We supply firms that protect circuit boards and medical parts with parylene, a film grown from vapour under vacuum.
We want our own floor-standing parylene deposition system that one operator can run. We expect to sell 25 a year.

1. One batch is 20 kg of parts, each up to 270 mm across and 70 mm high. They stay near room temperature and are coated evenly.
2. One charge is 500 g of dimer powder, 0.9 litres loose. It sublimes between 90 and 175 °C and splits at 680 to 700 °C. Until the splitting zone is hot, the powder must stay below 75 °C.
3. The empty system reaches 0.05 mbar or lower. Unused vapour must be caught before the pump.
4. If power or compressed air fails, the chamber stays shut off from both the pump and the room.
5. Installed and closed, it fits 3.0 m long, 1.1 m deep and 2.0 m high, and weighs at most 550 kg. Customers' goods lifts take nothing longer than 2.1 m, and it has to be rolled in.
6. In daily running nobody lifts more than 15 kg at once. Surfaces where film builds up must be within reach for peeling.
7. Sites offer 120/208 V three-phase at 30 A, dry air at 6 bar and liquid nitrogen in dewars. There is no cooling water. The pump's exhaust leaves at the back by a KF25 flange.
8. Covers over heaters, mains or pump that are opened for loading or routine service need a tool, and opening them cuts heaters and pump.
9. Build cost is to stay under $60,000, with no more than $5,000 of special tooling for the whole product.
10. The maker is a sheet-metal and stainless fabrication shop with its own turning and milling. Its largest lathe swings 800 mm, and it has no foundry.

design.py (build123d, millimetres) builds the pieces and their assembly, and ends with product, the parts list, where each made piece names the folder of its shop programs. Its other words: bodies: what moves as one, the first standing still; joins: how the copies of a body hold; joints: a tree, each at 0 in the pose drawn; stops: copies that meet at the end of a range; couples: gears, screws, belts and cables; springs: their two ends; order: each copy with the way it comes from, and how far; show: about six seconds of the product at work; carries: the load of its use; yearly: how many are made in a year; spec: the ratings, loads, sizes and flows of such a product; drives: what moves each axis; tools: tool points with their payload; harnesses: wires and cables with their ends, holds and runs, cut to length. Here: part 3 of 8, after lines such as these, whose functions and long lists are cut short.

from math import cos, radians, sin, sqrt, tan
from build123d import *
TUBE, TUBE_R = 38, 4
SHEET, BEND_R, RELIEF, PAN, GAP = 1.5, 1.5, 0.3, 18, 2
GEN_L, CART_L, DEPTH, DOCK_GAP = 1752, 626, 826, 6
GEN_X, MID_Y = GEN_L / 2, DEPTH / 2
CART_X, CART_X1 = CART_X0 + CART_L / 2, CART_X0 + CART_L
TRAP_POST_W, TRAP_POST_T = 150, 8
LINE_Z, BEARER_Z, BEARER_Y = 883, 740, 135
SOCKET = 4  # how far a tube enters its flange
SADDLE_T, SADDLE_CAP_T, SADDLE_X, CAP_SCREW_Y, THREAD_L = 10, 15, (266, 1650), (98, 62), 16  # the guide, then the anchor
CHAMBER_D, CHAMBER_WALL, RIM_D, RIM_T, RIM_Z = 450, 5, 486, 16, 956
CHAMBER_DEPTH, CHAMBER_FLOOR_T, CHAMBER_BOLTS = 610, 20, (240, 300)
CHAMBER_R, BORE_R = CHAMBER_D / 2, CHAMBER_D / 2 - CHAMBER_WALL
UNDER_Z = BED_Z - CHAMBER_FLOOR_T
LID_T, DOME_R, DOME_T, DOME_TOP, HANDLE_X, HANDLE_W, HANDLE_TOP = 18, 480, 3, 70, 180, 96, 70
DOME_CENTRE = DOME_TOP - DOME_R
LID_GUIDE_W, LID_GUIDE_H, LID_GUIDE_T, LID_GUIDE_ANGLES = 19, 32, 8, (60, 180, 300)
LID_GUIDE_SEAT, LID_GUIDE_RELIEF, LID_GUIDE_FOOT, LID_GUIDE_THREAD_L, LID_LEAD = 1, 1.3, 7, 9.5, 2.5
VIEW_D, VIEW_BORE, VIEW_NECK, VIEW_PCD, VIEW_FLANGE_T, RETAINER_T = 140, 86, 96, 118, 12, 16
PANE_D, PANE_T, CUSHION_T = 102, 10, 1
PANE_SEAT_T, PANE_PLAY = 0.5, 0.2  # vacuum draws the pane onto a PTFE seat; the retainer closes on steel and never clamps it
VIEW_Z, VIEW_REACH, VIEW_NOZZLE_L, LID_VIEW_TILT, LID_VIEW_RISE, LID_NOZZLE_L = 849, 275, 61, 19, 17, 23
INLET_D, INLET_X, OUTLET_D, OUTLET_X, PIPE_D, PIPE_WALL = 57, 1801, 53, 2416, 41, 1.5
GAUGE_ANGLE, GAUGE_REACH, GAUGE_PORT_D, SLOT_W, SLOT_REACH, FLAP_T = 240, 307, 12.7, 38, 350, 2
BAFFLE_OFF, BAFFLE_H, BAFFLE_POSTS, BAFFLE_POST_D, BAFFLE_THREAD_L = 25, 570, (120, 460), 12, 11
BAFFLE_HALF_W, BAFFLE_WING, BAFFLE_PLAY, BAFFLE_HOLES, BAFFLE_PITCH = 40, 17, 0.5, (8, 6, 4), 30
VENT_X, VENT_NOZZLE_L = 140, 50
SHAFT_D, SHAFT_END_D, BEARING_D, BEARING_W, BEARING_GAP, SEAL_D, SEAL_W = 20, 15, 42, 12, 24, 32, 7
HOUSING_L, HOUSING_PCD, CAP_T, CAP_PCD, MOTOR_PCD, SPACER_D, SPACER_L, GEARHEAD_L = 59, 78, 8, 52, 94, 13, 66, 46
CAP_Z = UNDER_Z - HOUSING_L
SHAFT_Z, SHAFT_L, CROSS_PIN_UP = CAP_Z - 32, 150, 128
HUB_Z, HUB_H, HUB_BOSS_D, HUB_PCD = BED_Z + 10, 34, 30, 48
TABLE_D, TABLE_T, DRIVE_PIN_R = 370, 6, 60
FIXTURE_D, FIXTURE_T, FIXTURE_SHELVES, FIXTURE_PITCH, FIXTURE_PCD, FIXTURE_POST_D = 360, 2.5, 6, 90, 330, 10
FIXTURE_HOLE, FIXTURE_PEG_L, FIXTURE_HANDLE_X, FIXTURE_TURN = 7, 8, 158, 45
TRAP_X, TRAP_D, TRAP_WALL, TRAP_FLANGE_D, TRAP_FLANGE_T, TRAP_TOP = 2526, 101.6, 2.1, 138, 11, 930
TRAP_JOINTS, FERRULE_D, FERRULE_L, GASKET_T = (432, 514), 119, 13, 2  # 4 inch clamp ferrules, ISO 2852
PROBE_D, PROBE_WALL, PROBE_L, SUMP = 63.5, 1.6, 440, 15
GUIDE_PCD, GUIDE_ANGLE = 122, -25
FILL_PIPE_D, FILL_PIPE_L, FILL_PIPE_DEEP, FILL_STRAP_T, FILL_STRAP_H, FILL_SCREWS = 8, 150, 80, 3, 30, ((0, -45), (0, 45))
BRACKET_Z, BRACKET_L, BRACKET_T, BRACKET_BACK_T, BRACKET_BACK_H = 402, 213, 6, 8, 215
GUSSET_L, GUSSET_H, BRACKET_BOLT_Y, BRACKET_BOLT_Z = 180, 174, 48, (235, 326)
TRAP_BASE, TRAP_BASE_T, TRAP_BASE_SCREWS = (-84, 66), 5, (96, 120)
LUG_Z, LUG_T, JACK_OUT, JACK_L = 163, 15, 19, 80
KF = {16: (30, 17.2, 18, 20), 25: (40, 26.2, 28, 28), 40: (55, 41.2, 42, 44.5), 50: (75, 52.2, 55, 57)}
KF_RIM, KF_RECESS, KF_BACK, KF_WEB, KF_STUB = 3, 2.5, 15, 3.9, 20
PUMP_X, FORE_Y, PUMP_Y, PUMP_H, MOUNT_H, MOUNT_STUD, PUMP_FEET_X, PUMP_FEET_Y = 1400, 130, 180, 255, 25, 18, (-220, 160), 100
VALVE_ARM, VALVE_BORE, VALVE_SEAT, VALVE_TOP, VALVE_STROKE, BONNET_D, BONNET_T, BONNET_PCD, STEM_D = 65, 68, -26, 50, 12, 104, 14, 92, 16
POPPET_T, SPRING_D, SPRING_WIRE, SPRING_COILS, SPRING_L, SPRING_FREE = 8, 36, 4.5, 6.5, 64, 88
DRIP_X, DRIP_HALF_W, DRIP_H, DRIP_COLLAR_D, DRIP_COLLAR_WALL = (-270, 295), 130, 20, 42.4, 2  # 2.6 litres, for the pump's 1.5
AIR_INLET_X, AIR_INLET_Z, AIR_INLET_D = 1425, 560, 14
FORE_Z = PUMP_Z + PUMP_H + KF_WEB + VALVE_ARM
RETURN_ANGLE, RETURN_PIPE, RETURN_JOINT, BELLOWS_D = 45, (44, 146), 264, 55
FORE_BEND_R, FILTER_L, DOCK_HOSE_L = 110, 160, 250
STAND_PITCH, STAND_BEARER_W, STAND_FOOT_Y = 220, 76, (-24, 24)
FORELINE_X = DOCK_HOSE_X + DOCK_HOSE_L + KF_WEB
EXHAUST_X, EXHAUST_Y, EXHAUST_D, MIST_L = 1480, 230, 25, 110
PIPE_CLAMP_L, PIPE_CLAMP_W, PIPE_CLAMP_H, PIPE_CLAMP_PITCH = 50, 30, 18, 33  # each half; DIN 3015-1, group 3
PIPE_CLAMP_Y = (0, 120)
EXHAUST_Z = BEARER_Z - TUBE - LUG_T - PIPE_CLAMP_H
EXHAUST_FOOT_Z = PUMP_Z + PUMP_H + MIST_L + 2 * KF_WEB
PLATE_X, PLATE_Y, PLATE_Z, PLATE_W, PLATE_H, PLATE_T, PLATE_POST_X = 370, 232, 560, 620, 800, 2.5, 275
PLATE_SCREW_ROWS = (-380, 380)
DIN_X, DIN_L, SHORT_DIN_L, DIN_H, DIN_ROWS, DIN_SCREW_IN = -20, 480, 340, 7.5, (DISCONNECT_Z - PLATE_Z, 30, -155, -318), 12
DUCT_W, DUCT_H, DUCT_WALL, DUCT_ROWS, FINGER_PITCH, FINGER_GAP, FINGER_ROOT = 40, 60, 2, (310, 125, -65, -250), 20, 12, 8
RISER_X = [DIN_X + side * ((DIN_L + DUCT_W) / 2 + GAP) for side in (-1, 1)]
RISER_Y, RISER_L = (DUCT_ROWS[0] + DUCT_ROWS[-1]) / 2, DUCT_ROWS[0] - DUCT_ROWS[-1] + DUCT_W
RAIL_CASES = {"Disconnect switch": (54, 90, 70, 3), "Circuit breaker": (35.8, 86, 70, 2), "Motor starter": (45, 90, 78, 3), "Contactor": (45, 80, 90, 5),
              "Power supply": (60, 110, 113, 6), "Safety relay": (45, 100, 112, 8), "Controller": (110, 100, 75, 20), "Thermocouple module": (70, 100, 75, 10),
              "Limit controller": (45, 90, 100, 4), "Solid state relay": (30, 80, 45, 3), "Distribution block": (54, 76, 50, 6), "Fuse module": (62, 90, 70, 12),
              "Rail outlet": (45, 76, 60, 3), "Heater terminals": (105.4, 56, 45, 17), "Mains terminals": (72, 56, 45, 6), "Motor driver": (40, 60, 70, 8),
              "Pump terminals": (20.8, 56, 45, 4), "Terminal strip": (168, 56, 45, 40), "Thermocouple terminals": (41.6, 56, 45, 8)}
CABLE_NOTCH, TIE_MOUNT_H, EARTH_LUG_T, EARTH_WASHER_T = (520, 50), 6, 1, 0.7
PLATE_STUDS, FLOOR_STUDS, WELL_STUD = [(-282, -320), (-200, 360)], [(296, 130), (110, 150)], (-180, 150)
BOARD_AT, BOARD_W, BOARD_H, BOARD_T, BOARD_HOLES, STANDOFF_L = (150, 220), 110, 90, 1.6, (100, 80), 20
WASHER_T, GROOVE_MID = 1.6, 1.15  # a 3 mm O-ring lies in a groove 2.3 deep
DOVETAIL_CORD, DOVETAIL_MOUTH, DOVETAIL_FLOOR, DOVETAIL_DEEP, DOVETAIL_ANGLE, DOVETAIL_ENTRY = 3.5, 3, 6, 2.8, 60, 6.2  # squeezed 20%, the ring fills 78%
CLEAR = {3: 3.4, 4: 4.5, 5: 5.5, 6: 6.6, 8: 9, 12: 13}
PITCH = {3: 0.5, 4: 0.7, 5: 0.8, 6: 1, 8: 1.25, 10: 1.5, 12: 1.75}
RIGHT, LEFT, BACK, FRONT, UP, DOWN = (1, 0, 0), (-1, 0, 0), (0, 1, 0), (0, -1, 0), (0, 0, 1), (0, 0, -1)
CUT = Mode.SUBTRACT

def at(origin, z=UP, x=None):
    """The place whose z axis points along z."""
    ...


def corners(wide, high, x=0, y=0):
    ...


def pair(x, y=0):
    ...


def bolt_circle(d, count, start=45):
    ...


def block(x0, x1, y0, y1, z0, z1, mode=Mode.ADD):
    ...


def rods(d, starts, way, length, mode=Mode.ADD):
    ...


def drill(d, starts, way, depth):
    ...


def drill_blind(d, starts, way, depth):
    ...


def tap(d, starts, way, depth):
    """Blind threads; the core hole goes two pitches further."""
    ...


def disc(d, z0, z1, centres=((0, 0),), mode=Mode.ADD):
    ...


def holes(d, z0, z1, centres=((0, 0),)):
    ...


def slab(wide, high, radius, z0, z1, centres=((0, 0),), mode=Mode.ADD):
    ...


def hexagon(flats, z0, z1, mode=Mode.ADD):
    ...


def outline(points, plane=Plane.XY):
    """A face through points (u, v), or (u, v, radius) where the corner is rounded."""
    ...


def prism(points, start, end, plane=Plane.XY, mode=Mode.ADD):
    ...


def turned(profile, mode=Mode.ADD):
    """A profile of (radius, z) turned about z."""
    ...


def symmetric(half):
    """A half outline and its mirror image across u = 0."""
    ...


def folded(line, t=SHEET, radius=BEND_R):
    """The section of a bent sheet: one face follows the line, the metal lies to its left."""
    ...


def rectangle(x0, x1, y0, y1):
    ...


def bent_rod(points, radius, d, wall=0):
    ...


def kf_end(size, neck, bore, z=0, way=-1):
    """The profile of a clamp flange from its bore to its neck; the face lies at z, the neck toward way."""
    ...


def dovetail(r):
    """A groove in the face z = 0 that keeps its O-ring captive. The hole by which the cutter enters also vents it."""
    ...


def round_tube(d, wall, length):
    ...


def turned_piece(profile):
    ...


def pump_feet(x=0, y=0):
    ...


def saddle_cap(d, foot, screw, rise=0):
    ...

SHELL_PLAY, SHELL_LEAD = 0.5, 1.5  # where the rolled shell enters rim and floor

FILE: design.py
def make_chamber_floor():
    under, spigot = -CHAMBER_FLOOR_T, BORE_R - SHELL_PLAY
    with BuildPart() as floor:
        turned([(20, under), (CHAMBER_R, under), (CHAMBER_R, -SOCKET), (spigot, -SOCKET), (spigot, -SHELL_LEAD), (spigot - SHELL_LEAD, 0),
                (11, 0), (11, under + 8.5), (20, under + 8.5)])
        tap(8, [(x, y, under) for x, y in corners(*CHAMBER_BOLTS)], UP, 12.5)
        tap(6, [(x, y, under) for x, y in bolt_circle(HOUSING_PCD, 4, 0)], UP, 11)
        holes(16, under, 0, [(VENT_X, 0)])
        holes(20.2, under, under + SOCKET, [(VENT_X, 0)])
    return floor.part


LID_GUIDE_SEATS = [Rot(0, 0, turn) * at((RIM_D / 2 - LID_GUIDE_SEAT, 0, -RIM_T / 2), RIGHT) for turn in LID_GUIDE_ANGLES]
LID_GUIDE_KEYWAY = rectangle(-LID_GUIDE_W / 2 - 0.2, LID_GUIDE_W / 2 + 0.2, 0, LID_GUIDE_T)


def make_chamber_rim():
    """Its face and groove are turned once it is welded to the shell."""
    groove = (225.3, 232.1, -4)  # for an O-ring 450 x 5.3
    socket = CHAMBER_R + SHELL_PLAY
    keyway = extrude(outline(LID_GUIDE_KEYWAY, Plane.XZ), RIM_T, both=True)
    with BuildPart() as rim:
        turned([(BORE_R, 0), (groove[0], 0), (groove[0], groove[2]), (groove[1], groove[2]), (groove[1], 0), (RIM_D / 2 - 1, 0), (RIM_D / 2, -1),
                (RIM_D / 2, -RIM_T), (socket + SHELL_LEAD, -RIM_T), (socket, SHELL_LEAD - RIM_T), (socket, SOCKET - RIM_T), (BORE_R, SOCKET - RIM_T)])
        for seat in LID_GUIDE_SEATS:
            add(seat * keyway, mode=CUT)
            tap(5, [seat.position], tuple(-seat.z_axis.direction), LID_GUIDE_THREAD_L)
    return rim.part


def make_lid_guide():
    """Its foot lies in the rim's keyway on z = 0; the upper part leads the lid onto its seal."""
    low, top, relief = -RIM_T / 2, LID_GUIDE_H - RIM_T / 2, LID_GUIDE_RELIEF
    with BuildPart() as guide:
        prism([(low, 0), (LID_GUIDE_FOOT, 0), (LID_GUIDE_FOOT, relief), (top - LID_LEAD, relief), (top, relief + LID_LEAD), (top, LID_GUIDE_T), (low, LID_GUIDE_T)],
              -LID_GUIDE_W / 2, LID_GUIDE_W / 2, Plane.YZ)
        holes(CLEAR[5], 0, LID_GUIDE_T)
    return guide.part


def kf_nozzle(size, neck, bore, length):
    return turned_piece([*kf_end(size, neck, bore), (neck / 2, -length), (bore / 2, -length)])


def kf_socket_flange(size, tube, wall=PIPE_WALL):
    neck, bore = KF[size][3], tube - 2 * wall
    return turned_piece([*kf_end(size, neck, bore), (neck / 2, -KF_STUB), (tube / 2 + 0.1, -KF_STUB), (tube / 2 + 0.1, SOCKET - KF_STUB), (bore / 2, SOCKET - KF_STUB)])


def make_inlet_nozzle():
    return kf_nozzle(50, INLET_D, 50, CART_X - BORE_R + 2 - INLET_X - KF_WEB / 2)


KF_SETBACK = KF_WEB / 2 + KF_STUB - SOCKET  # from the middle of a joint to the end of the tube


def make_outlet_pipe():
    return round_tube(OUTLET_D, PIPE_WALL, OUTLET_X - KF_SETBACK - CART_X - BORE_R + 2)


def make_outlet_flange():
    return kf_socket_flange(50, OUTLET_D)


def make_vent_nozzle():
    return kf_nozzle(16, 20, 15, VENT_NOZZLE_L)


# The gauge hangs on a 1/4 inch metal face seal: it is held upright while the union nut draws two beads into an annealed gasket
FACE_THREAD_D, FACE_PITCH, FACE_BORE, FACE_NOSE_L, FACE_THREAD_END = 14.29, 1.411, 4.6, 4.8, 15.7  # 9/16-18 UNF
BEAD_D, BEAD_R, BEAD_PROUD, GAUGE_SEAL_T = 7.85, 0.8, 0.4, 0.7
GAUGE_NUT_L, GAUGE_NUT_MOUTH, GAUGE_FITTING_L, GAUGE_ARM, GAUGE_PORT_WALL = 20.6, 12.7, 32, 22, 1.5
GAUGE_PORT_L = round(GAUGE_REACH - GAUGE_ARM - GAUGE_SEAL_T - GAUGE_FITTING_L - BORE_R + 1)


def make_gauge_port():
    return round_tube(GAUGE_PORT_D, GAUGE_PORT_WALL, GAUGE_PORT_L)


def face_seal_end(profile):
    """A bored end with this outside, whose bead's crest lies on z = 0."""
    with BuildPart(mode=Mode.PRIVATE) as piece:
        turned([(FACE_BORE / 2, -BEAD_PROUD), *profile])
        with Locations((0, 0, -BEAD_R)):
            Torus(BEAD_D / 2, BEAD_R)
    return piece.part


def make_gauge_fitting():
    """The male half, butt welded to the port."""
    thread, r, hexagon_end = FACE_THREAD_D / 2, GAUGE_PORT_D / 2, -FACE_THREAD_END - 7
    with BuildPart() as fitting:
        hexagon(15.9, hexagon_end, -FACE_THREAD_END)
        holes(FACE_BORE, hexagon_end, 0)
        add(face_seal_end([(6.1, -BEAD_PROUD), (6.1, -FACE_NOSE_L), (thread, -FACE_NOSE_L), (thread, hexagon_end), (r, hexagon_end), (r, -GAUGE_FITTING_L),
                           (r - GAUGE_PORT_WALL, -GAUGE_FITTING_L), (r - GAUGE_PORT_WALL, hexagon_end - 2), (FACE_BORE / 2, hexagon_end)]))
    return fitting.part


def make_gauge():
    """Upright, with its gland toward -x, a cap on top, and a collar over the socket below."""
    with BuildPart() as gauge:
        turned([(0, 26), (8.5, 26, 2), (8.5, 14), (8, 14), (8, -68), (8.5, -68), (8.5, -73), (6.5, -74), (6.5, -100), (0, -100)])
        add(at((-GAUGE_ARM, 0, 0), LEFT) * face_seal_end([(5.7, -BEAD_PROUD), (5.7, -2.5), (6.325, -2.5), (6.325, -FACE_NOSE_L), (4.45, -FACE_NOSE_L),
                                                          (4.45, -GAUGE_ARM), (FACE_BORE / 2, -GAUGE_ARM)]))
        holes(8, -60, 10)
        drill(FACE_BORE, [(0, 0, 0)], LEFT, GAUGE_ARM)
    return gauge.part


def make_gauge_nut():
    """Its mouth is z = 0; it is captive behind the collar of the gauge's gland."""
    with BuildPart() as nut:
        hexagon(19.05, 0, GAUGE_NUT_L)
        holes(9.1, 0, GAUGE_NUT_L)
        holes(12.9, 0, GAUGE_NUT_MOUTH + FACE_NOSE_L)
        holes(FACE_THREAD_D, 0, GAUGE_NUT_MOUTH)
    return nut.part


def make_gauge_seal():
    return round_tube(11.9, 3.15, GAUGE_SEAL_T)


def view_nozzle(length):
    groove = (46.2, 50.7, PANE_SEAT_T - 2 * GROOVE_MID)  # for an O-ring 92 x 3
    with BuildPart() as nozzle:
        turned([(VIEW_BORE / 2, 0), (groove[0], 0), (groove[0], groove[2]), (groove[1], groove[2]), (groove[1], 0), (VIEW_D / 2, 0),
                (VIEW_D / 2, -VIEW_FLANGE_T), (VIEW_NECK / 2, -VIEW_FLANGE_T), (VIEW_NECK / 2, -length), (VIEW_BORE / 2, -length)])
        holes(5, -VIEW_FLANGE_T, 0, bolt_circle(VIEW_PCD, 4))
    return nozzle.part


def make_front_view_nozzle():
    return view_nozzle(VIEW_NOZZLE_L)


def make_lid_view_nozzle():
    return view_nozzle(LID_NOZZLE_L)


def make_pane_cushion():
    """Lies between the pane and its retainer, and centres the pane."""
    seat, outer, top = PANE_D / 2 + 0.1, PANE_D / 2 + 1.5, PANE_T + CUSHION_T
    return turned_piece([(seat, 3), (outer, 3), (outer, top), (VIEW_BORE / 2 + 1, top), (VIEW_BORE / 2 + 1, PANE_T), (seat, PANE_T)])


def make_view_retainer():
    pocket = PANE_SEAT_T + PANE_T + CUSHION_T + PANE_PLAY
    with BuildPart() as retainer:
        turned([(PANE_D / 2 + 1.55, 0), (VIEW_D / 2, 0), (VIEW_D / 2, RETAINER_T - 1.5), (VIEW_D / 2 - 1.5, RETAINER_T), (VIEW_BORE / 2 + 1, RETAINER_T),
                (VIEW_BORE / 2, RETAINER_T - 1), (VIEW_BORE / 2, pocket), (PANE_D / 2 + 1.55, pocket)])
        holes(CLEAR[5], 0, RETAINER_T, bolt_circle(VIEW_PCD, 4))
        holes(9.5, RETAINER_T - 5, RETAINER_T, bolt_circle(VIEW_PCD, 4))
    return retainer.part


DOME_EDGE_R = BORE_R - 1
DOME_SEAT = DOME_CENTRE + sqrt((DOME_R - DOME_T) ** 2 - DOME_EDGE_R ** 2)


def make_lid_ring():
    """The sealing face is z = 0; it is turned once the dome is welded in."""
    bore = BORE_R - 6
    return turned_piece([(bore, 0), (RIM_D / 2 - 1, 0), (RIM_D / 2, 1), (RIM_D / 2, LID_T - 1), (RIM_D / 2 - 1, LID_T),
                         (DOME_EDGE_R + 1.6, LID_T), (DOME_EDGE_R + 1.6, DOME_SEAT), (bore, DOME_SEAT)])


LID_VIEW_WAY = (0, -sin(radians(LID_VIEW_TILT)), cos(radians(LID_VIEW_TILT)))


def make_lid_dome():
    grow = DOME_R / (DOME_R - DOME_T)
    inner_edge, outer_edge = (DOME_EDGE_R, DOME_SEAT), (DOME_EDGE_R * grow, DOME_CENTRE + (DOME_SEAT - DOME_CENTRE) * grow)
    with BuildPart() as dome:
        with BuildSketch(Plane.XZ):
            with BuildLine():
                RadiusArc((0, DOME_TOP), outer_edge, DOME_R)
                Line(outer_edge, inner_edge)
                RadiusArc((0, DOME_TOP - DOME_T), inner_edge, DOME_R - DOME_T)
                Line((0, DOME_TOP - DOME_T), (0, DOME_TOP))
            make_face()
        revolve(axis=Axis.Z)
        drill(VIEW_NECK + 0.2, [(0, 0, DOME_CENTRE)], LID_VIEW_WAY, DOME_R + 1)
        holes(8.1, 0, DOME_TOP, corners(2 * HANDLE_X, HANDLE_W))
    return dome.part


HANDLE_D, HANDLE_BEND_R, HANDLE_LEG = 8, 14, 44
HANDLE_PATH = [(0, -HANDLE_W / 2, -HANDLE_LEG), (0, -HANDLE_W / 2, 0), (0, HANDLE_W / 2, 0), (0, HANDLE_W / 2, -HANDLE_LEG)]


def make_handle():
    with BuildPart() as handle:
        bent_rod(HANDLE_PATH, HANDLE_BEND_R, HANDLE_D)
    return handle.part


def make_baffle_post():
    """A cross hole under the screw's tip lets the thread pump out."""
    top = BAFFLE_OFF - 0.1
    with BuildPart() as post:
        disc(BAFFLE_POST_D, 0, top)
        tap(5, [(0, 0, top)], DOWN, BAFFLE_THREAD_L)
        drill(1.5, [(0, 0, top - BAFFLE_THREAD_L - PITCH[5])], RIGHT, BAFFLE_POST_D)
    return post.part


def make_baffle():
    """With its caps and the wall it makes a closed duct before the inlet. The vapour leaves through the wings, by holes that grow away from the inlet."""
    wide, wing = BAFFLE_HALF_W, BAFFLE_WING
    rows = range(BAFFLE_PITCH, BAFFLE_H, BAFFLE_PITCH)
    alike = len(rows) // len(BAFFLE_HOLES)
    with BuildPart() as baffle:
        prism(folded([(-wing, wide + wing), (0, wide), (0, -wide), (-wing, -wide - wing)]), 0, BAFFLE_H)
        drill(CLEAR[5], [(0, 0, z) for z in BAFFLE_POSTS], RIGHT, SHEET)
        for side in (-1, 1):
            for k, d in enumerate(BAFFLE_HOLES):
                drill(d, [(-wing / 2 - 2, side * (wide + wing / 2), z) for z in rows[k * alike:(k + 1) * alike]], (sqrt(0.5), side * sqrt(0.5), 0), 5)
    return baffle.part


def make_baffle_cap():
    """Its round edge follows the chamber's wall."""
    near = BAFFLE_HALF_W + 1
    far = near + SHEET + BAFFLE_OFF
    with BuildPart() as cap:
        prism([(SHEET, -near), (SHEET, near), (-BAFFLE_OFF, far), (-BAFFLE_OFF, -far)], 0, SHEET)
        disc(2 * (BORE_R - BAFFLE_PLAY), 0, SHEET, [(BORE_R - BAFFLE_OFF, 0)], Mode.INTERSECT)
    return cap.part


# Turntable drive

def make_feedthrough_housing():
    """Its sealing face is z = 0; two lip seals lie above the bearings."""
    groove, shoulder = (24.2, 28, -2.3), 2 * BEARING_W + BEARING_GAP - HOUSING_L
    with BuildPart() as housing:
        turned([(10.5, 8), (19.4, 8), (19.95, 7), (19.95, 0), (groove[0], 0), (groove[0], groove[2]), (groove[1], groove[2]), (groove[1], 0), (48, 0), (48, -12), (31, -12),
                (31, -HOUSING_L), (BEARING_D / 2 + 0.5, -HOUSING_L), (BEARING_D / 2, 1.5 - HOUSING_L), (BEARING_D / 2, shoulder), (SEAL_D / 2 + 1, shoulder),
                (SEAL_D / 2, shoulder + 2), (SEAL_D / 2, 5), (10.5, 5)])
        holes(CLEAR[6], -12, 0, bolt_circle(HOUSING_PCD, 4, 0))
        tap(4, [(x, y, -HOUSING_L) for x, y in bolt_circle(CAP_PCD, 4)], UP, 10)
    return housing.part


def make_bearing_cap():
    """Holds the lower bearing and carries the motor; scalloped so that a key reaches the housing's screws."""
    with BuildPart() as cap:
        slab(84, 84, 8, -CAP_T, 0)
        holes(35, -CAP_T, 0)
        holes(16, -CAP_T, 0, bolt_circle(HOUSING_PCD + 2, 4, 0))
        holes(CLEAR[4], -CAP_T, 0, bolt_circle(CAP_PCD, 4))
        holes(6, -CAP_T, 0, bolt_circle(MOTOR_PCD, 4))
    return cap.part


FLAT, FLAT_L = SHAFT_END_D / 2 - 1, 20
SEAT_D, LAND_D = 20.01, 19.98  # the bearings are tight on their seats (m5), and slip over the seals' land


def make_drive_shaft():
    """Both bearings seat against the collar, beside reliefs for the grinding wheel."""
    r, land, end, collar = SEAT_D / 2, LAND_D / 2, SHAFT_END_D / 2 - 0.01, CAP_Z + BEARING_W - SHAFT_Z
    top = collar + BEARING_GAP + BEARING_W
    with BuildPart() as shaft:
        turned([(0, 0), (end - 0.5, 0), (end, 0.5), (end, 28), (r - 1, 28), (r, 30), (r, collar), (r + 2.5, collar), (r + 2.5, collar + BEARING_GAP),
                (r, collar + BEARING_GAP), (r, top), (land, top + 1), (land, SHAFT_L - 3), (land - 1, SHAFT_L), (0, SHAFT_L)])
        for z in (collar - 2, collar + BEARING_GAP):
            turned(rectangle(r - 0.3, r, z, z + 2), CUT)
        block(-r, r, -r, -FLAT, 0, FLAT_L, CUT)
        drill(6, [(-r, 0, CROSS_PIN_UP)], RIGHT, SHAFT_D)
    return shaft.part


def make_bearing_spacer():
    return round_tube(BEARING_D - 0.1, 2.95, BEARING_GAP)


def make_lip_seal():
    r, outer = SHAFT_D / 2, SEAL_D / 2
    return turned_piece([(r + 2, SEAL_W), (outer, SEAL_W), (outer, 0), (outer - 1.5, 0), (outer - 1.5, SEAL_W - 2), (r + 3, SEAL_W - 2), (r + 2, 1), (r - 0.2, 1), (r - 0.2, 2)])


COUPLING_D, COUPLING_HUB_L, COUPLING_DISC_T, TONGUE_W, TONGUE_H, TONGUE_ANGLE = 38, 15, 12, 10, 4.5, 45


def make_coupling_hub():
    """Of an Oldham coupling, which takes up the motor's offset; its tongue stands on z = 0."""
    with BuildPart() as hub:
        disc(COUPLING_D, -COUPLING_HUB_L, 0)
        with BuildSketch():
            Circle(COUPLING_D / 2)
            Rectangle(2 * COUPLING_D, TONGUE_W, rotation=TONGUE_ANGLE, mode=Mode.INTERSECT)
        extrude(amount=TONGUE_H)
        holes(SHAFT_END_D, -COUPLING_HUB_L, TONGUE_H)
        drill(6, [(0, 0, -COUPLING_HUB_L / 2)], FRONT, COUPLING_D / 2)
    return hub.part


def make_coupling_disc():
    half = COUPLING_DISC_T / 2
    with BuildPart() as slider:
        disc(COUPLING_D, -half, half - 0.2)
        with Locations([Pos(0, 0, side * half) * Rot(0, 0, -side * TONGUE_ANGLE) for side in (-1, 1)]):
            Box(2 * COUPLING_D, TONGUE_W + 0.04, 2 * TONGUE_H + 0.4, mode=CUT)
    return slider.part


def make_motor_spacer():
    return round_tube(SPACER_D, (SPACER_D - CLEAR[6]) / 2, SPACER_L)


def make_gearmotor():
    with BuildPart() as motor:
        slab(80, 80, 6, -GEARHEAD_L, 0)
        disc(76, -GEARHEAD_L - 45, -GEARHEAD_L)
        disc(34, 0, 3)
        holes(SHAFT_END_D + 0.1, -20, 3)
        holes(CLEAR[6], -GEARHEAD_L, 0, bolt_circle(MOTOR_PCD, 4))
    return motor.part


def make_gearmotor_shaft():
    with BuildPart() as shaft:
        disc(SHAFT_END_D - 0.02, -20, 30)
        block(-8, 8, -8, -FLAT, 8, 30, CUT)
    return shaft.part


HUB_SEAT, HUB_VENT_D, HUB_SLOT_W, HUB_SLOT_H = SHAFT_Z + SHAFT_L - HUB_Z, 3, 6.1, SHAFT_Z + CROSS_PIN_UP + 4 - HUB_Z


def make_turntable_hub():
    """It sits on the shaft's end, astride the cross pin; the socket is vented through the boss."""
    boss = HUB_BOSS_D / 2 - 0.1
    with BuildPart() as hub:
        turned([(SHAFT_D / 2 + 0.05, 0), (20, 0), (20, 20), (32, 22), (32, HUB_H), (boss, HUB_H), (boss, HUB_H + 10), (boss - 4, HUB_H + 18), (HUB_VENT_D / 2, HUB_H + 18),
                (HUB_VENT_D / 2, HUB_SEAT), (SHAFT_D / 2 + 0.05, HUB_SEAT)])
        block(-20, 20, -HUB_SLOT_W / 2, HUB_SLOT_W / 2, 0, HUB_SLOT_H, CUT)
        holes(5, 20, HUB_H, bolt_circle(HUB_PCD, 3, 90))
    return hub.part


def make_turntable():
    with BuildPart() as table:
        disc(TABLE_D, 0, TABLE_T)
        holes(HUB_BOSS_D, 0, TABLE_T)
        holes(CLEAR[5], 0, TABLE_T, bolt_circle(HUB_PCD, 3, 90))
        holes(6, 0, TABLE_T, [(DRIVE_PIN_R, 0)])
    return table.part


def make_fixture_shelf():
    """With four posts and two handles it is one tier, 6 kg when loaded. The tiers are stacked singly, each turned by 45 degrees onto the pegs of the last."""
    with BuildPart() as shelf:
        with BuildSketch():
            Circle(FIXTURE_D / 2)
            Circle(HUB_BOSS_D / 2 + 0.2, mode=CUT)
            for d, centres in ((14, bolt_circle(HUB_PCD, 3, 90)), (12, [(DRIVE_PIN_R, 0)]), (8.1, corners(2 * FIXTURE_HANDLE_X, HANDLE_W)), (FIXTURE_HOLE, bolt_circle(FIXTURE_PCD, 8))):
                with Locations(centres):
                    Circle(d / 2, mode=CUT)
            for radius, count in ((84, 16), (114, 24), (144, 28)):
                with PolarLocations(radius, count):
                    Circle(11, mode=CUT)
        extrude(amount=FIXTURE_T)
    return shelf.part


def make_fixture_post():
    """Its foot is welded into a shelf; the next shelf lies on its shoulder, round the tapered peg."""
    r, foot, peg = FIXTURE_POST_D / 2, FIXTURE_HOLE / 2 - 0.1, FIXTURE_HOLE / 2 - 0.5
    top = FIXTURE_PITCH + FIXTURE_PEG_L
    return turned_piece([(0, 0), (foot, 0), (foot, FIXTURE_T), (r, FIXTURE_T), (r, FIXTURE_PITCH), (peg, FIXTURE_PITCH), (peg, FIXTURE_PITCH + 3), (peg / 2, top), (0, top)])


def make_vent_valve():
    """KF16 face on z = 0; air comes in at the side, under the seat."""
    with BuildPart() as valve:
        turned([*kf_end(16, 20, 10), (10, -22), (16, -22), (16, -48), (19, -48), (19, -88), (0, -88), (0, -72), (6.05, -72), (6.05, -42), (10, -42), (10, -30), (2, -30), (2, -26), (5, -24)])
        rods(12, [(14, 0, -36)], RIGHT, 20)
        drill(6, [(0, 0, -36)], RIGHT, 34)
    return valve.part


def make_vent_plunger():
    return turned_piece([(0, -70), (6, -70), (6, -32), (4, -30), (0, -30)])


def make_bearing_inner():
    r = SHAFT_D / 2
    return turned_piece([(r, 0, 0.6), (13.5, 0), (13.5, BEARING_W), (r, BEARING_W, 0.6)])


def make_bearing_outer():
    r = BEARING_D / 2
    return turned_piece([(13.8, 0), (r, 0, 0.6), (r, BEARING_W, 0.6), (13.8, BEARING_W)])


# Cold trap

SEAL_GROOVE = (51.5, 55.3, 2.3)  # radii and depth for an O-ring 102 x 3, which is stretched 1% onto the inner wall
TRAP_BORE = TRAP_D - 2 * TRAP_WALL
TRAP_TUBE_Z = TRAP_JOINTS[1] + GASKET_T / 2 + FERRULE_L
SPOOL_Z = TRAP_JOINTS[0] + GASKET_T / 2 + FERRULE_L
RETURN_WAY = (-cos(radians(RETURN_ANGLE)), -sin(radians(RETURN_ANGLE)), 0)


def make_trap_tube():
    long = TRAP_TOP - TRAP_FLANGE_T + SOCKET - TRAP_TUBE_Z
    with BuildPart() as tube:
        disc(TRAP_D, 0, long)
        holes(TRAP_BORE, 0, long)
        drill(PIPE_D + 0.2, [(0, 0, LINE_Z - TRAP_TUBE_Z)], LEFT, TRAP_D)
    return tube.part


def make_trap_spool():
    long = TRAP_JOINTS[1] - GASKET_T / 2 - FERRULE_L - SPOOL_Z
    with BuildPart() as tube:
        disc(TRAP_D, 0, long)
        holes(TRAP_BORE, 0, long)
        drill(PIPE_D + 0.2, [(0, 0, FORE_Z - SPOOL_Z)], LEFT, TRAP_D)
    return tube.part


def ferrule_rim():
    back = KF_RIM + (FERRULE_D - TRAP_D) / 2 * tan(radians(20))
    return [(53.5, 0), (53.5, -1.5), (56.5, -1.5), (56.5, 0), (FERRULE_D / 2, 0), (FERRULE_D / 2, -KF_RIM), (TRAP_D / 2, -back)]


def make_ferrule():
    return turned_piece([(TRAP_BORE / 2, 0), *ferrule_rim(), (TRAP_D / 2, -FERRULE_L), (TRAP_BORE / 2, -FERRULE_L)])


def make_trap_gasket():
    web = 0.625 * GASKET_T
    half = [(TRAP_BORE / 2, web), (53.7, web), (53.7, 2.4), (56.3, 2.4), (56.3, web), (FERRULE_D / 2, web)]
    return turned_piece([*half, *[(r, -z) for r, z in reversed(half)]])


def make_trap_foot():
    high = TRAP_JOINTS[0] - GASKET_T / 2 - BRACKET_Z - TRAP_BASE_T
    return turned_piece([(0, -SUMP), (TRAP_BORE / 2, -SUMP, 3), (TRAP_BORE / 2, 0), *ferrule_rim(), (TRAP_D / 2, -high), (0, -high)])


def make_trap_base():
    with BuildPart() as base:
        prism([(*p, 4) for p in rectangle(*TRAP_BASE, -72, 72)], 0, TRAP_BASE_T)
        slab(16, CLEAR[6], CLEAR[6] / 2, 0, TRAP_BASE_T, corners(*TRAP_BASE_SCREWS), CUT)
    return base.part


def make_trap_flange():
    inner, outer, deep = SEAL_GROOVE
    with BuildPart() as flange:
        turned([(TRAP_BORE / 2, 0), (inner, 0), (inner, -deep), (outer, -deep), (outer, 0), (TRAP_FLANGE_D / 2 - 1, 0), (TRAP_FLANGE_D / 2, -1), (TRAP_FLANGE_D / 2, -TRAP_FLANGE_T),
                (TRAP_D / 2 + 0.1, -TRAP_FLANGE_T), (TRAP_D / 2 + 0.1, SOCKET - TRAP_FLANGE_T), (TRAP_BORE / 2, SOCKET - TRAP_FLANGE_T)])
        holes(5, -TRAP_FLANGE_T, 0, bolt_circle(GUIDE_PCD, 2, GUIDE_ANGLE))
    return flange.part


def make_trap_inlet():
    return kf_nozzle(50, PIPE_D, PIPE_D - 2 * PIPE_WALL, TRAP_X - RETURN_PIPE[0] - OUTLET_X - KF_WEB / 2)


def make_probe_flange():
    with BuildPart() as flange:
        turned([(17, SOCKET), (PROBE_D / 2 + 0.1, SOCKET), (PROBE_D / 2 + 0.1, 0), (TRAP_FLANGE_D / 2 - 1, 0), (TRAP_FLANGE_D / 2, 1),
                (TRAP_FLANGE_D / 2, TRAP_FLANGE_T - 1), (TRAP_FLANGE_D / 2 - 1, TRAP_FLANGE_T), (17, TRAP_FLANGE_T)])
        holes(CLEAR[5], 0, TRAP_FLANGE_T, bolt_circle(GUIDE_PCD, 2, GUIDE_ANGLE))
        tap(5, [(x, y, TRAP_FLANGE_T) for x, y in FILL_SCREWS], DOWN, 6)
    return flange.part


def make_probe_tube():
    return round_tube(PROBE_D, PROBE_WALL, PROBE_L)

def make_probe_bottom():
    spigot = PROBE_D / 2 - PROBE_WALL - 0.1
    return turned_piece([(0, -3), (PROBE_D / 2, -3, 1.5), (PROBE_D / 2, 0), (spigot, 0), (spigot, 1.5), (0, 1.5)])


def make_fill_collar():
    """It lies loose on its shoulder: liquid nitrogen would shrink it out of any fit."""
    return turned_piece([(8, -14), (16, -14), (16.8, -11), (16.8, 0), (23, 0), (23, 4, 1), (11, 4), (8, 0)])


def make_fill_strap():
    """It holds the filling pipe over the probe; the gas leaves under it on both sides."""
    under = FILL_STRAP_H - FILL_STRAP_T
    with BuildPart() as strap:
        prism(folded([(-53, 0), (-32, 0), (-32, under), (32, under), (32, 0), (53, 0)], FILL_STRAP_T, FILL_STRAP_T), -10, 10, Plane.YZ)
        holes(FILL_PIPE_D + 0.1, under, FILL_STRAP_H)
        holes(CLEAR[5], 0, FILL_STRAP_T, FILL_SCREWS)
    return strap.part


def make_fill_pipe():
    """The union of the nitrogen hose grips its plain upper end."""
    return round_tube(FILL_PIPE_D, 1, FILL_PIPE_L)


def make_return_pipe():
    return round_tube(PIPE_D, PIPE_WALL, RETURN_PIPE[1] - RETURN_PIPE[0])


def corrugations(start, end, pitch=10):
    root, crest = PIPE_D / 2 + 2, BELLOWS_D / 2
    return [p for z in range(start, end, pitch) for p in ((root, z + 1), (crest, z + 3), (crest, z + pitch - 3), (root, z + pitch - 1))]


def make_trap_bellows():
    """A KF40 flange on z = 0 and a weld cuff at the far end."""
    long, bore = RETURN_JOINT - KF_WEB / 2 - RETURN_PIPE[1], PIPE_D - 2 * PIPE_WALL
    cuff = PIPE_D / 2 + 0.1
    return turned_piece([*kf_end(40, 44, bore, way=1), *corrugations(20, 120), (cuff + 1.5, long + SOCKET), (cuff, long + SOCKET), (cuff, long), (bore / 2, long)])


def make_bracket_back():
    """Its face on the trap post is z = 0, its top edge y = 0; the slots let the jack screw level the trap."""
    top = BRACKET_Z - BRACKET_T
    with BuildPart() as back:
        block(-TRAP_POST_W / 2, TRAP_POST_W / 2, -BRACKET_BACK_H, 0, 0, BRACKET_BACK_T)
        slab(CLEAR[8], 21, CLEAR[8] / 2, 0, BRACKET_BACK_T, [p for z in BRACKET_BOLT_Z for p in pair(BRACKET_BOLT_Y, z - top)], CUT)
    return back.part


def make_bracket_shelf():
    half = TRAP_POST_W / 2
    with BuildPart() as shelf:
        prism([(0, -half), (BRACKET_L, -half, 4), (BRACKET_L, half, 4), (0, half)], -BRACKET_T, 0)
        holes(6, -BRACKET_T, 0, corners(*TRAP_BASE_SCREWS, TRAP_X - CART_X1))
    return shelf.part


def make_bracket_gusset():
    with BuildPart() as gusset:
        prism([(0, 0), (0, -GUSSET_H), (18, -GUSSET_H), (GUSSET_L, -6), (GUSSET_L, 0)], -BRACKET_T / 2, BRACKET_T / 2)
    return gusset.part


# Foreline and pump

FORE_CORNER_X = TRAP_X - (MID_Y - FORE_Y) / tan(radians(RETURN_ANGLE))
FORE_LEG = (MID_Y - FORE_Y) / sin(radians(RETURN_ANGLE)) - RETURN_JOINT - KF_SETBACK
FORELINE_PATH = [(FORELINE_X + KF_STUB - SOCKET - FORE_CORNER_X, 0, 0), (0, 0, 0), tuple(Vector(RETURN_WAY) * -FORE_LEG)]
STAND_SCREW_Y = 32


def make_foreline():
    """Its origin is the corner of its bend."""
    with BuildPart() as pipe:
        bent_rod(FORELINE_PATH, FORE_BEND_R, PIPE_D, PIPE_WALL)
    return pipe.part


def make_foreline_flange():
    return kf_socket_flange(40, PIPE_D)


def make_foreline_stand():
    """Under vacuum, hose and bellows each pull on the pipe with 172 N. The stand next to the bend takes 156 N across, or 400 N in a foot screw."""
    half, foot = SADDLE_T / 2, STAND_BEARER_W / 2 - TUBE_R
    with BuildPart() as stand:
        prism(symmetric([(foot, UNDER_Z - FORE_Z), (foot, -70, 10), (STAND_SCREW_Y + 10, -30, 10), (STAND_SCREW_Y + 10, -1)]), -half, half)
        holes(PIPE_D, -half, half)
        tap(6, [(x, -1, 0) for x in (-STAND_SCREW_Y, STAND_SCREW_Y)], FRONT, THREAD_L)
        tap(6, [(x, UNDER_Z - FORE_Z, 0) for x in STAND_FOOT_Y], BACK, THREAD_L)
    return stand.part


def make_foreline_cap():
    return saddle_cap(PIPE_D, 1, STAND_SCREW_Y)


def make_dock_hose():
    bore = PIPE_D - 2 * PIPE_WALL
    return turned_piece([*kf_end(40, 44, bore, way=1), *corrugations(20, DOCK_HOSE_L - 20), *reversed(kf_end(40, 44, bore, DOCK_HOSE_L))])


def canister(size, bore, d, length):
    """An in-line filter with a clamp flange at each end."""
    neck, r = KF[size][3] / 2, d / 2
    return turned_piece([*kf_end(size, 2 * neck, bore, way=1), (neck, 22), (r, 22, 6), (r, length - 22, 6), (neck, length - 22), *reversed(kf_end(size, 2 * neck, bore, length)),
                         (bore / 2, length - 25), (r - 3, length - 25, 3), (r - 3, 25, 3), (bore / 2, 25)])


def make_foreline_filter():
    return canister(40, 38, 100, FILTER_L)


def make_mist_filter():
    return canister(25, 22, 84, MIST_L)


# The spring (17.7 N/mm) shuts the poppet with 425 N; 380 N squeeze its ring to the metal, and a vented pump lifts it with 155 N.
# To open takes 620 N off the seat against 1 bar, and 690 N at the end of the stroke; at 6 bar the cylinder pulls 950 N after friction.
# It has 3 of stroke to spare when the poppet seats. Without air or current the valve shuts.
CYLINDER_W, CYLINDER_H, CYLINDER_BOSS_D, CYLINDER_SINK, CYLINDER_PORT_UP, PORT_D, PORT_PITCH = 65.5, 60, 35, 5, 10, 9.7, 0.907  # bore 50; G1/8 ports
YOKE_D, YOKE_H, YOKE_FLANGE_T, YOKE_SPIGOT_D, YOKE_SPIGOT_H, YOKE_SLOT_W, YOKE_SLOT_H = 80, 30, 6, 30, 2, 32, 22
ROD_OUT, STEM_THREAD_L, STEM_SEAL_ROOM = 8 + VALVE_STROKE, 14, 3.4  # M10 into the rod
BONNET_SCREWS, CYLINDER_SCREWS = bolt_circle(BONNET_PCD, 4, 0), corners(46.5, 46.5)
POPPET_D, POPPET_SEAL_BORE = 54, 41
POPPET_SEAL_R = (POPPET_SEAL_BORE + DOVETAIL_CORD) / 2
VALVE_D, NOZZLE_SEAT = 84, VALVE_BORE / 2 + 1  # the side nozzle is welded against a shoulder outside the bore, 8 from the poppet


def make_valve_body():
    """The origin is where the two ports' axes cross; the KF40 port below leads to the pump."""
    groove = (37.2, 41, VALVE_TOP - 2.3)  # for an O-ring 74 x 3
    with BuildPart() as body:
        turned([*kf_end(40, 44, 38, -VALVE_ARM, 1), (22, -42), (VALVE_D / 2, -34), (VALVE_D / 2, VALVE_TOP - 10), (BONNET_D / 2, VALVE_TOP - 10), (BONNET_D / 2, VALVE_TOP),
                (groove[1], VALVE_TOP), (groove[1], groove[2]), (groove[0], groove[2]), (groove[0], VALVE_TOP), (VALVE_BORE / 2, VALVE_TOP), (VALVE_BORE / 2, VALVE_SEAT), (19, VALVE_SEAT)])
        drill(PIPE_D - 2 * PIPE_WALL, [(0, 0, 0)], RIGHT, VALVE_ARM)
        drill(PIPE_D + 0.2, [(NOZZLE_SEAT, 0, 0)], RIGHT, VALVE_ARM)
        holes(5, VALVE_TOP - 10, VALVE_TOP, BONNET_SCREWS)
    return body.part


def make_valve_nozzle():
    return kf_nozzle(40, PIPE_D, PIPE_D - 2 * PIPE_WALL, VALVE_ARM - NOZZLE_SEAT)


def make_valve_bonnet():
    stem, recess = STEM_D / 2, BONNET_T - YOKE_SPIGOT_H
    with BuildPart() as bonnet:
        turned([(stem, -4), (33, -4), (33.9, -3), (33.9, 0), (BONNET_D / 2, 0), (BONNET_D / 2, BONNET_T), (YOKE_SPIGOT_D / 2, BONNET_T), (YOKE_SPIGOT_D / 2, recess),
                (stem + 2, recess), (stem + 2, recess - STEM_SEAL_ROOM), (stem, recess - STEM_SEAL_ROOM)])
        holes(CLEAR[5], 0, BONNET_T, BONNET_SCREWS)
    return bonnet.part


def make_valve_poppet():
    """Its seat face is z = 0, with two holes for the pin spanner that screws it into the rod."""
    stem, boss, shoulder = STEM_D / 2 - 0.05, SPRING_D / 2 - SPRING_WIRE - 0.5, VALVE_TOP + BONNET_T + YOKE_H - ROD_OUT - VALVE_SEAT
    tip = shoulder + STEM_THREAD_L
    with BuildPart() as poppet:
        turned([(0, 0), (POPPET_D / 2, 0), (POPPET_D / 2, POPPET_T), (boss, POPPET_T), (boss, POPPET_T + 5), (stem, POPPET_T + 5),
                (stem, shoulder - 2), (stem - 0.8, shoulder), (3.9, shoulder), (3.9, shoulder + 2.5), (5, shoulder + 3.6), (5, tip - 1), (4, tip), (0, tip)])
        dovetail(POPPET_SEAL_R)
        drill_blind(4, [(0, y, 0) for y in (-10, 10)], UP, 4)
    return poppet.part


def make_valve_spring():
    return round_tube(SPRING_D, SPRING_WIRE, SPRING_L)


def make_valve_yoke():
    """It keeps the stem's seal in and centres the cylinder on the bonnet; through its slot a spanner holds the rod."""
    bore, spigot, low = STEM_D / 2 + 0.25, YOKE_SPIGOT_D / 2 - 0.03, 0.1 - YOKE_SPIGOT_H
    with BuildPart() as yoke:
        turned([(bore, low), (spigot - 0.5, low), (spigot, low + 0.5), (spigot, 0), (BONNET_D / 2, 0), (BONNET_D / 2, YOKE_FLANGE_T), (YOKE_D / 2, YOKE_FLANGE_T), (YOKE_D / 2, YOKE_H),
                (CYLINDER_BOSS_D / 2, YOKE_H), (CYLINDER_BOSS_D / 2, YOKE_FLANGE_T), (bore, YOKE_FLANGE_T)])
        block(-YOKE_D, YOKE_D, -YOKE_SLOT_W / 2, YOKE_SLOT_W / 2, YOKE_H - YOKE_SLOT_H, YOKE_H, CUT)
        holes(CLEAR[5], 0, YOKE_FLANGE_T, BONNET_SCREWS)
        tap(6, [(x, y, YOKE_H) for x, y in CYLINDER_SCREWS], DOWN, 18)
    return yoke.part


def make_valve_cylinder():
    """Its rod end is z = 0. Air enters low on the back; the upper port has a breather."""
    side = CYLINDER_W / 2
    with BuildPart() as case:
        slab(CYLINDER_W, CYLINDER_W, 8, 0, CYLINDER_H)
        disc(CYLINDER_BOSS_D - 0.06, -2, 0)
        rods(12, [(0, side, CYLINDER_H - CYLINDER_PORT_UP)], BACK, 4)
        holes(STEM_D + 0.1, -2, CYLINDER_H / 2 + VALVE_STROKE)
        holes(CLEAR[6], 0, CYLINDER_H, CYLINDER_SCREWS)
        holes(11, CYLINDER_H - CYLINDER_SINK, CYLINDER_H, CYLINDER_SCREWS)
        drill(PORT_D, [(0, side, CYLINDER_PORT_UP)], FRONT, 9)
    return case.part


def make_cylinder_rod():
    with BuildPart() as rod:
        disc(STEM_D, -ROD_OUT, CYLINDER_H / 2)
        holes(10, -ROD_OUT, STEM_THREAD_L + 3 - ROD_OUT)
        for side in (-1, 1):
            block(-STEM_D, STEM_D, side * 6.5, side * STEM_D, -ROD_OUT, 6 - ROD_OUT, CUT)
    return rod.part


PILOT_BODY, PILOT_L, PILOT_LEAD_UP, AIR_INLET_L = 32, 44, 30, 18


def make_pilot_valve():
    """It screws into the cylinder's port at z = 0; the coil stands toward +y, and the hose pushes into its far end."""
    with BuildPart() as pilot:
        disc(PORT_D, -7, 0)
        hexagon(14, 0, 6)
        slab(20, 52, 3, 6, PILOT_BODY, [(0, 18)])
        disc(12, PILOT_BODY, PILOT_L)
    return pilot.part


def make_air_inlet():
    with BuildPart() as fitting:
        disc(AIR_INLET_D, -AIR_INLET_L, 14)
        hexagon(17, 0, 4)
        holes(4, -AIR_INLET_L, 14)
        holes(6, 2, 14)
    return fitting.part


def make_pump():
    """The origin lies under the pump's middle line, abreast of the inlet; the oil box is toward +x."""
    ports = ((40, 38, (0, FORE_Y - PUMP_Y)), (25, 22, (EXHAUST_X - PUMP_X, EXHAUST_Y - PUMP_Y)))
    necks = [Pos(*place, PUMP_H) * kf_nozzle(size, KF[size][3], bore, 45) for size, bore, place in ports]
    with BuildPart() as pump:
        for x in PUMP_FEET_X:
            slab(40, 2 * PUMP_FEET_Y + 30, 8, 0, 8, [(x, 0)])
        block(PUMP_FEET_X[0], PUMP_FEET_X[1], -50, 50, 0, 45)
        prism(symmetric([(85, 20, 12), (85, 222, 12)]), -60, 40, Plane.YZ)
        prism(symmetric([(80, 25, 16), (80, 215, 16)]), 40, 260, Plane.YZ)
        for z in range(60, 200, 20):
            block(55, 245, -85, 85, z, z + 5)
        rods(156, [(-60, 0, 118)], LEFT, 220)
        rods(168, [(-280, 0, 118)], LEFT, 70)
        slab(100, 90, 6, 185, 236, [(-170, 0)])
        rods(36, [(260, 0, 110)], RIGHT, 5)
        rods(18, [(260, 0, 45)], RIGHT, 10)
        disc(28, 215, 227, [(210, 40)])
        with Locations(at((-30, 10, 236), RIGHT)):
            Torus(15, 4)  # lifting eye
        add(necks)
        for size, bore, place in ports:
            holes(bore, PUMP_H - 70, PUMP_H - 10, [place])
        holes(CLEAR[6], 0, 8, pump_feet())
    return pump.part


def make_pump_mount():
    return turned_piece([(0, -MOUNT_STUD), (3, -MOUNT_STUD), (3, 0), (15, 0), (15, MOUNT_H), (3, MOUNT_H), (3, MOUNT_H - 10), (0, MOUNT_H - 10)])


def make_drip_tray():
    """A channel; its ends and a collar round each pump mount are welded on oil-tight."""
    with BuildPart() as tray:
        prism(folded([(-DRIP_HALF_W, DRIP_H), (-DRIP_HALF_W, 0), (DRIP_HALF_W, 0), (DRIP_HALF_W, DRIP_H)]), *DRIP_X, Plane.YZ)
        holes(CLEAR[6], 0, SHEET, pump_feet())
    return tray.part


def make_drip_tray_end():
    with BuildPart() as end:
        prism(symmetric([(DRIP_HALF_W, 0, BEND_R + SHEET), (DRIP_HALF_W, DRIP_H)]), 0, SHEET, Plane.YZ)
    return end.part


def make_drip_collar():
    return round_tube(DRIP_COLLAR_D, DRIP_COLLAR_WALL, DRIP_H - SHEET)


EXHAUST_HOSE_D, EXHAUST_HOSE_REACH, EXHAUST_BEND_R = 32, 200, 100
EXHAUST_START_Y, EXHAUST_END_Y = EXHAUST_Y + EXHAUST_HOSE_REACH + KF_WEB, DEPTH + 30


def make_exhaust_hose():
    """It leaves the pump free on its mounts. The origin is the corner of its bend."""
    bore, foot = EXHAUST_D - 2 * PIPE_WALL, EXHAUST_FOOT_Z - EXHAUST_Z
    flange = kf_nozzle(25, KF[25][3], bore, KF_STUB)
    with BuildPart() as hose:
        bent_rod([(0, 0, foot + KF_STUB), (0, 0, 0), (0, EXHAUST_HOSE_REACH - KF_STUB, 0)], EXHAUST_BEND_R, EXHAUST_HOSE_D, (EXHAUST_HOSE_D - bore) / 2)
        with Locations(at((0, 0, foot), DOWN), at((0, EXHAUST_HOSE_REACH, 0), BACK)):
            add(flange)
    return hose.part


def make_exhaust_pipe():
    return round_tube(EXHAUST_D, PIPE_WALL, EXHAUST_END_Y - EXHAUST_START_Y - 2 * (KF_STUB - SOCKET))


def make_exhaust_flange():
    return kf_socket_flange(25, EXHAUST_D)


def make_clamp_pad():
    with BuildPart() as pad:
        slab(PIPE_CLAMP_L + 6, PIPE_CLAMP_Y[1] + PIPE_CLAMP_W, 3, 0, LUG_T, [(0, PIPE_CLAMP_Y[1] / 2)])
        holes(6, 0, LUG_T, [p for y in PIPE_CLAMP_Y for p in pair(PIPE_CLAMP_PITCH / 2, y)])
    return pad.part


def make_pipe_clamp():
    """One half; the pipe lies along y."""
    with BuildPart() as half:
        slab(PIPE_CLAMP_L, PIPE_CLAMP_W, 3, 0.4, PIPE_CLAMP_H)
        drill(EXHAUST_D, [(0, -PIPE_CLAMP_W / 2, 0)], BACK, PIPE_CLAMP_W)
        holes(CLEAR[6], 0, PIPE_CLAMP_H, pair(PIPE_CLAMP_PITCH / 2))
    return half.part


# Electrics. On the mounting plate z points to the front and y up.

def rail_holes(length):
    return pair(length / 2 - DIN_SCREW_IN)


RAILS = [(DIN_X + (length - DIN_L) / 2, row, length) for row, length in zip(DIN_ROWS, (SHORT_DIN_L, DIN_L, DIN_L, DIN_L))]
RAIL_SCREWS = [(x + off, row) for x, row, length in RAILS for off, _ in rail_holes(length)]
DUCT_SCREWS = [*[(DIN_X + off, row) for row in DUCT_ROWS for off, _ in rail_holes(DIN_L)], *[(x, RISER_Y + off) for x in RISER_X for off, _ in rail_holes(RISER_L)]]
PLATE_SCREWS = [p for row in PLATE_SCREW_ROWS for p in pair(PLATE_POST_X, row)]
TIE_X, TIE_ROWS = PLATE_W / 2 - 5, (290, -40)


def make_mounting_plate():
    with BuildPart() as plate:
        slab(PLATE_W, PLATE_H, 4, -PLATE_T, 0)
        slab(CABLE_NOTCH[0], 2 * CABLE_NOTCH[1], 10, -PLATE_T, 0, [(0, -PLATE_H / 2)], CUT)
        holes(CLEAR[6], -PLATE_T, 0, PLATE_SCREWS)
        holes(4, -PLATE_T, 0, RAIL_SCREWS + DUCT_SCREWS)  # tapped in the plate, 3.5 threads
        holes(4.2, -PLATE_T, 0, corners(*BOARD_HOLES, *BOARD_AT))
        holes(6, -PLATE_T, 0, [*PLATE_STUDS, *[(TIE_X - 6, row) for row in TIE_ROWS]])
    return plate.part


def make_din_rail(length):
    """Top-hat rail 35 x 7.5, EN 60715."""
    with BuildPart() as rail:
        prism(folded([(-17.5, DIN_H - 1), (-13.5, DIN_H - 1), (-13.5, 0), (13.5, 0), (13.5, DIN_H - 1), (17.5, DIN_H - 1)], 1, 0.5), -length / 2, length / 2, Plane.YZ)
        holes(CLEAR[4], 0, 1, rail_holes(length))
    return rail.part


def make_duct(length, junctions=()):
    """The lid snaps into a groove in the fingers; those at a junction with another duct are broken out."""
    side, inside = DUCT_W / 2, DUCT_W / 2 - DUCT_WALL
    groove = [(side, DUCT_H - 3), (side - 0.6, DUCT_H - 3), (side - 0.6, DUCT_H - 6), (side, DUCT_H - 6)]
    with BuildPart() as duct:
        prism([*symmetric([(inside, DUCT_WALL), (inside, DUCT_H), (side, DUCT_H), *groove, (side, 0)])], -length / 2, length / 2, Plane.YZ)
        with Locations((0, 0, FINGER_ROOT)):
            with GridLocations(FINGER_PITCH, 1, length // FINGER_PITCH - 1, 1):
                Box(FINGER_GAP, DUCT_W, DUCT_H, align=(Align.CENTER, Align.CENTER, Align.MIN), mode=CUT)
        for x in junctions:
            block(x - side, x + side, inside, side, DUCT_WALL, DUCT_H, CUT)
        holes(CLEAR[4], 0, DUCT_WALL, rail_holes(length))
    return duct.part


def make_duct_lid(length):
    side = DUCT_W / 2
    with BuildPart() as lid:
        prism(symmetric([(side + 0.1, 0), (side + 0.1, -3), (side - 0.5, -3), (side + 0.1, -6), (side + 1.5, -6), (side + 1.5, 1.5, 1)]), -length / 2, length / 2, Plane.YZ)
    return lid.part


def pole_x(kind, pole):
    wide, _, _, poles = RAIL_CASES[kind]
    return wide * ((pole - 0.5) / poles - 0.5)


def rail_case(kind):
    """A case that clips on a top-hat rail, whose face is z = 0; its terminal screws lie in the two shoulders."""
    wide, high, deep, poles = RAIL_CASES[kind]
    clip = [(17.6, 0), (17.6, -1), (17, -1), (17.6, -4)]
    prism(symmetric([*clip, (high / 2, -4), (high / 2, 0.7 * deep), (high / 2 - 14, 0.7 * deep), (high / 2 - 14, deep)]), -wide / 2, wide / 2, Plane.YZ)
    holes(min(0.6 * wide / poles, 7), 0.7 * deep - 4, 0.7 * deep, [(pole_x(kind, k + 1), side * (high / 2 - 7)) for k in range(poles) for side in (-1, 1)])


def make_rail_unit(kind):
    with BuildPart() as unit:
        rail_case(kind)
    return unit.part
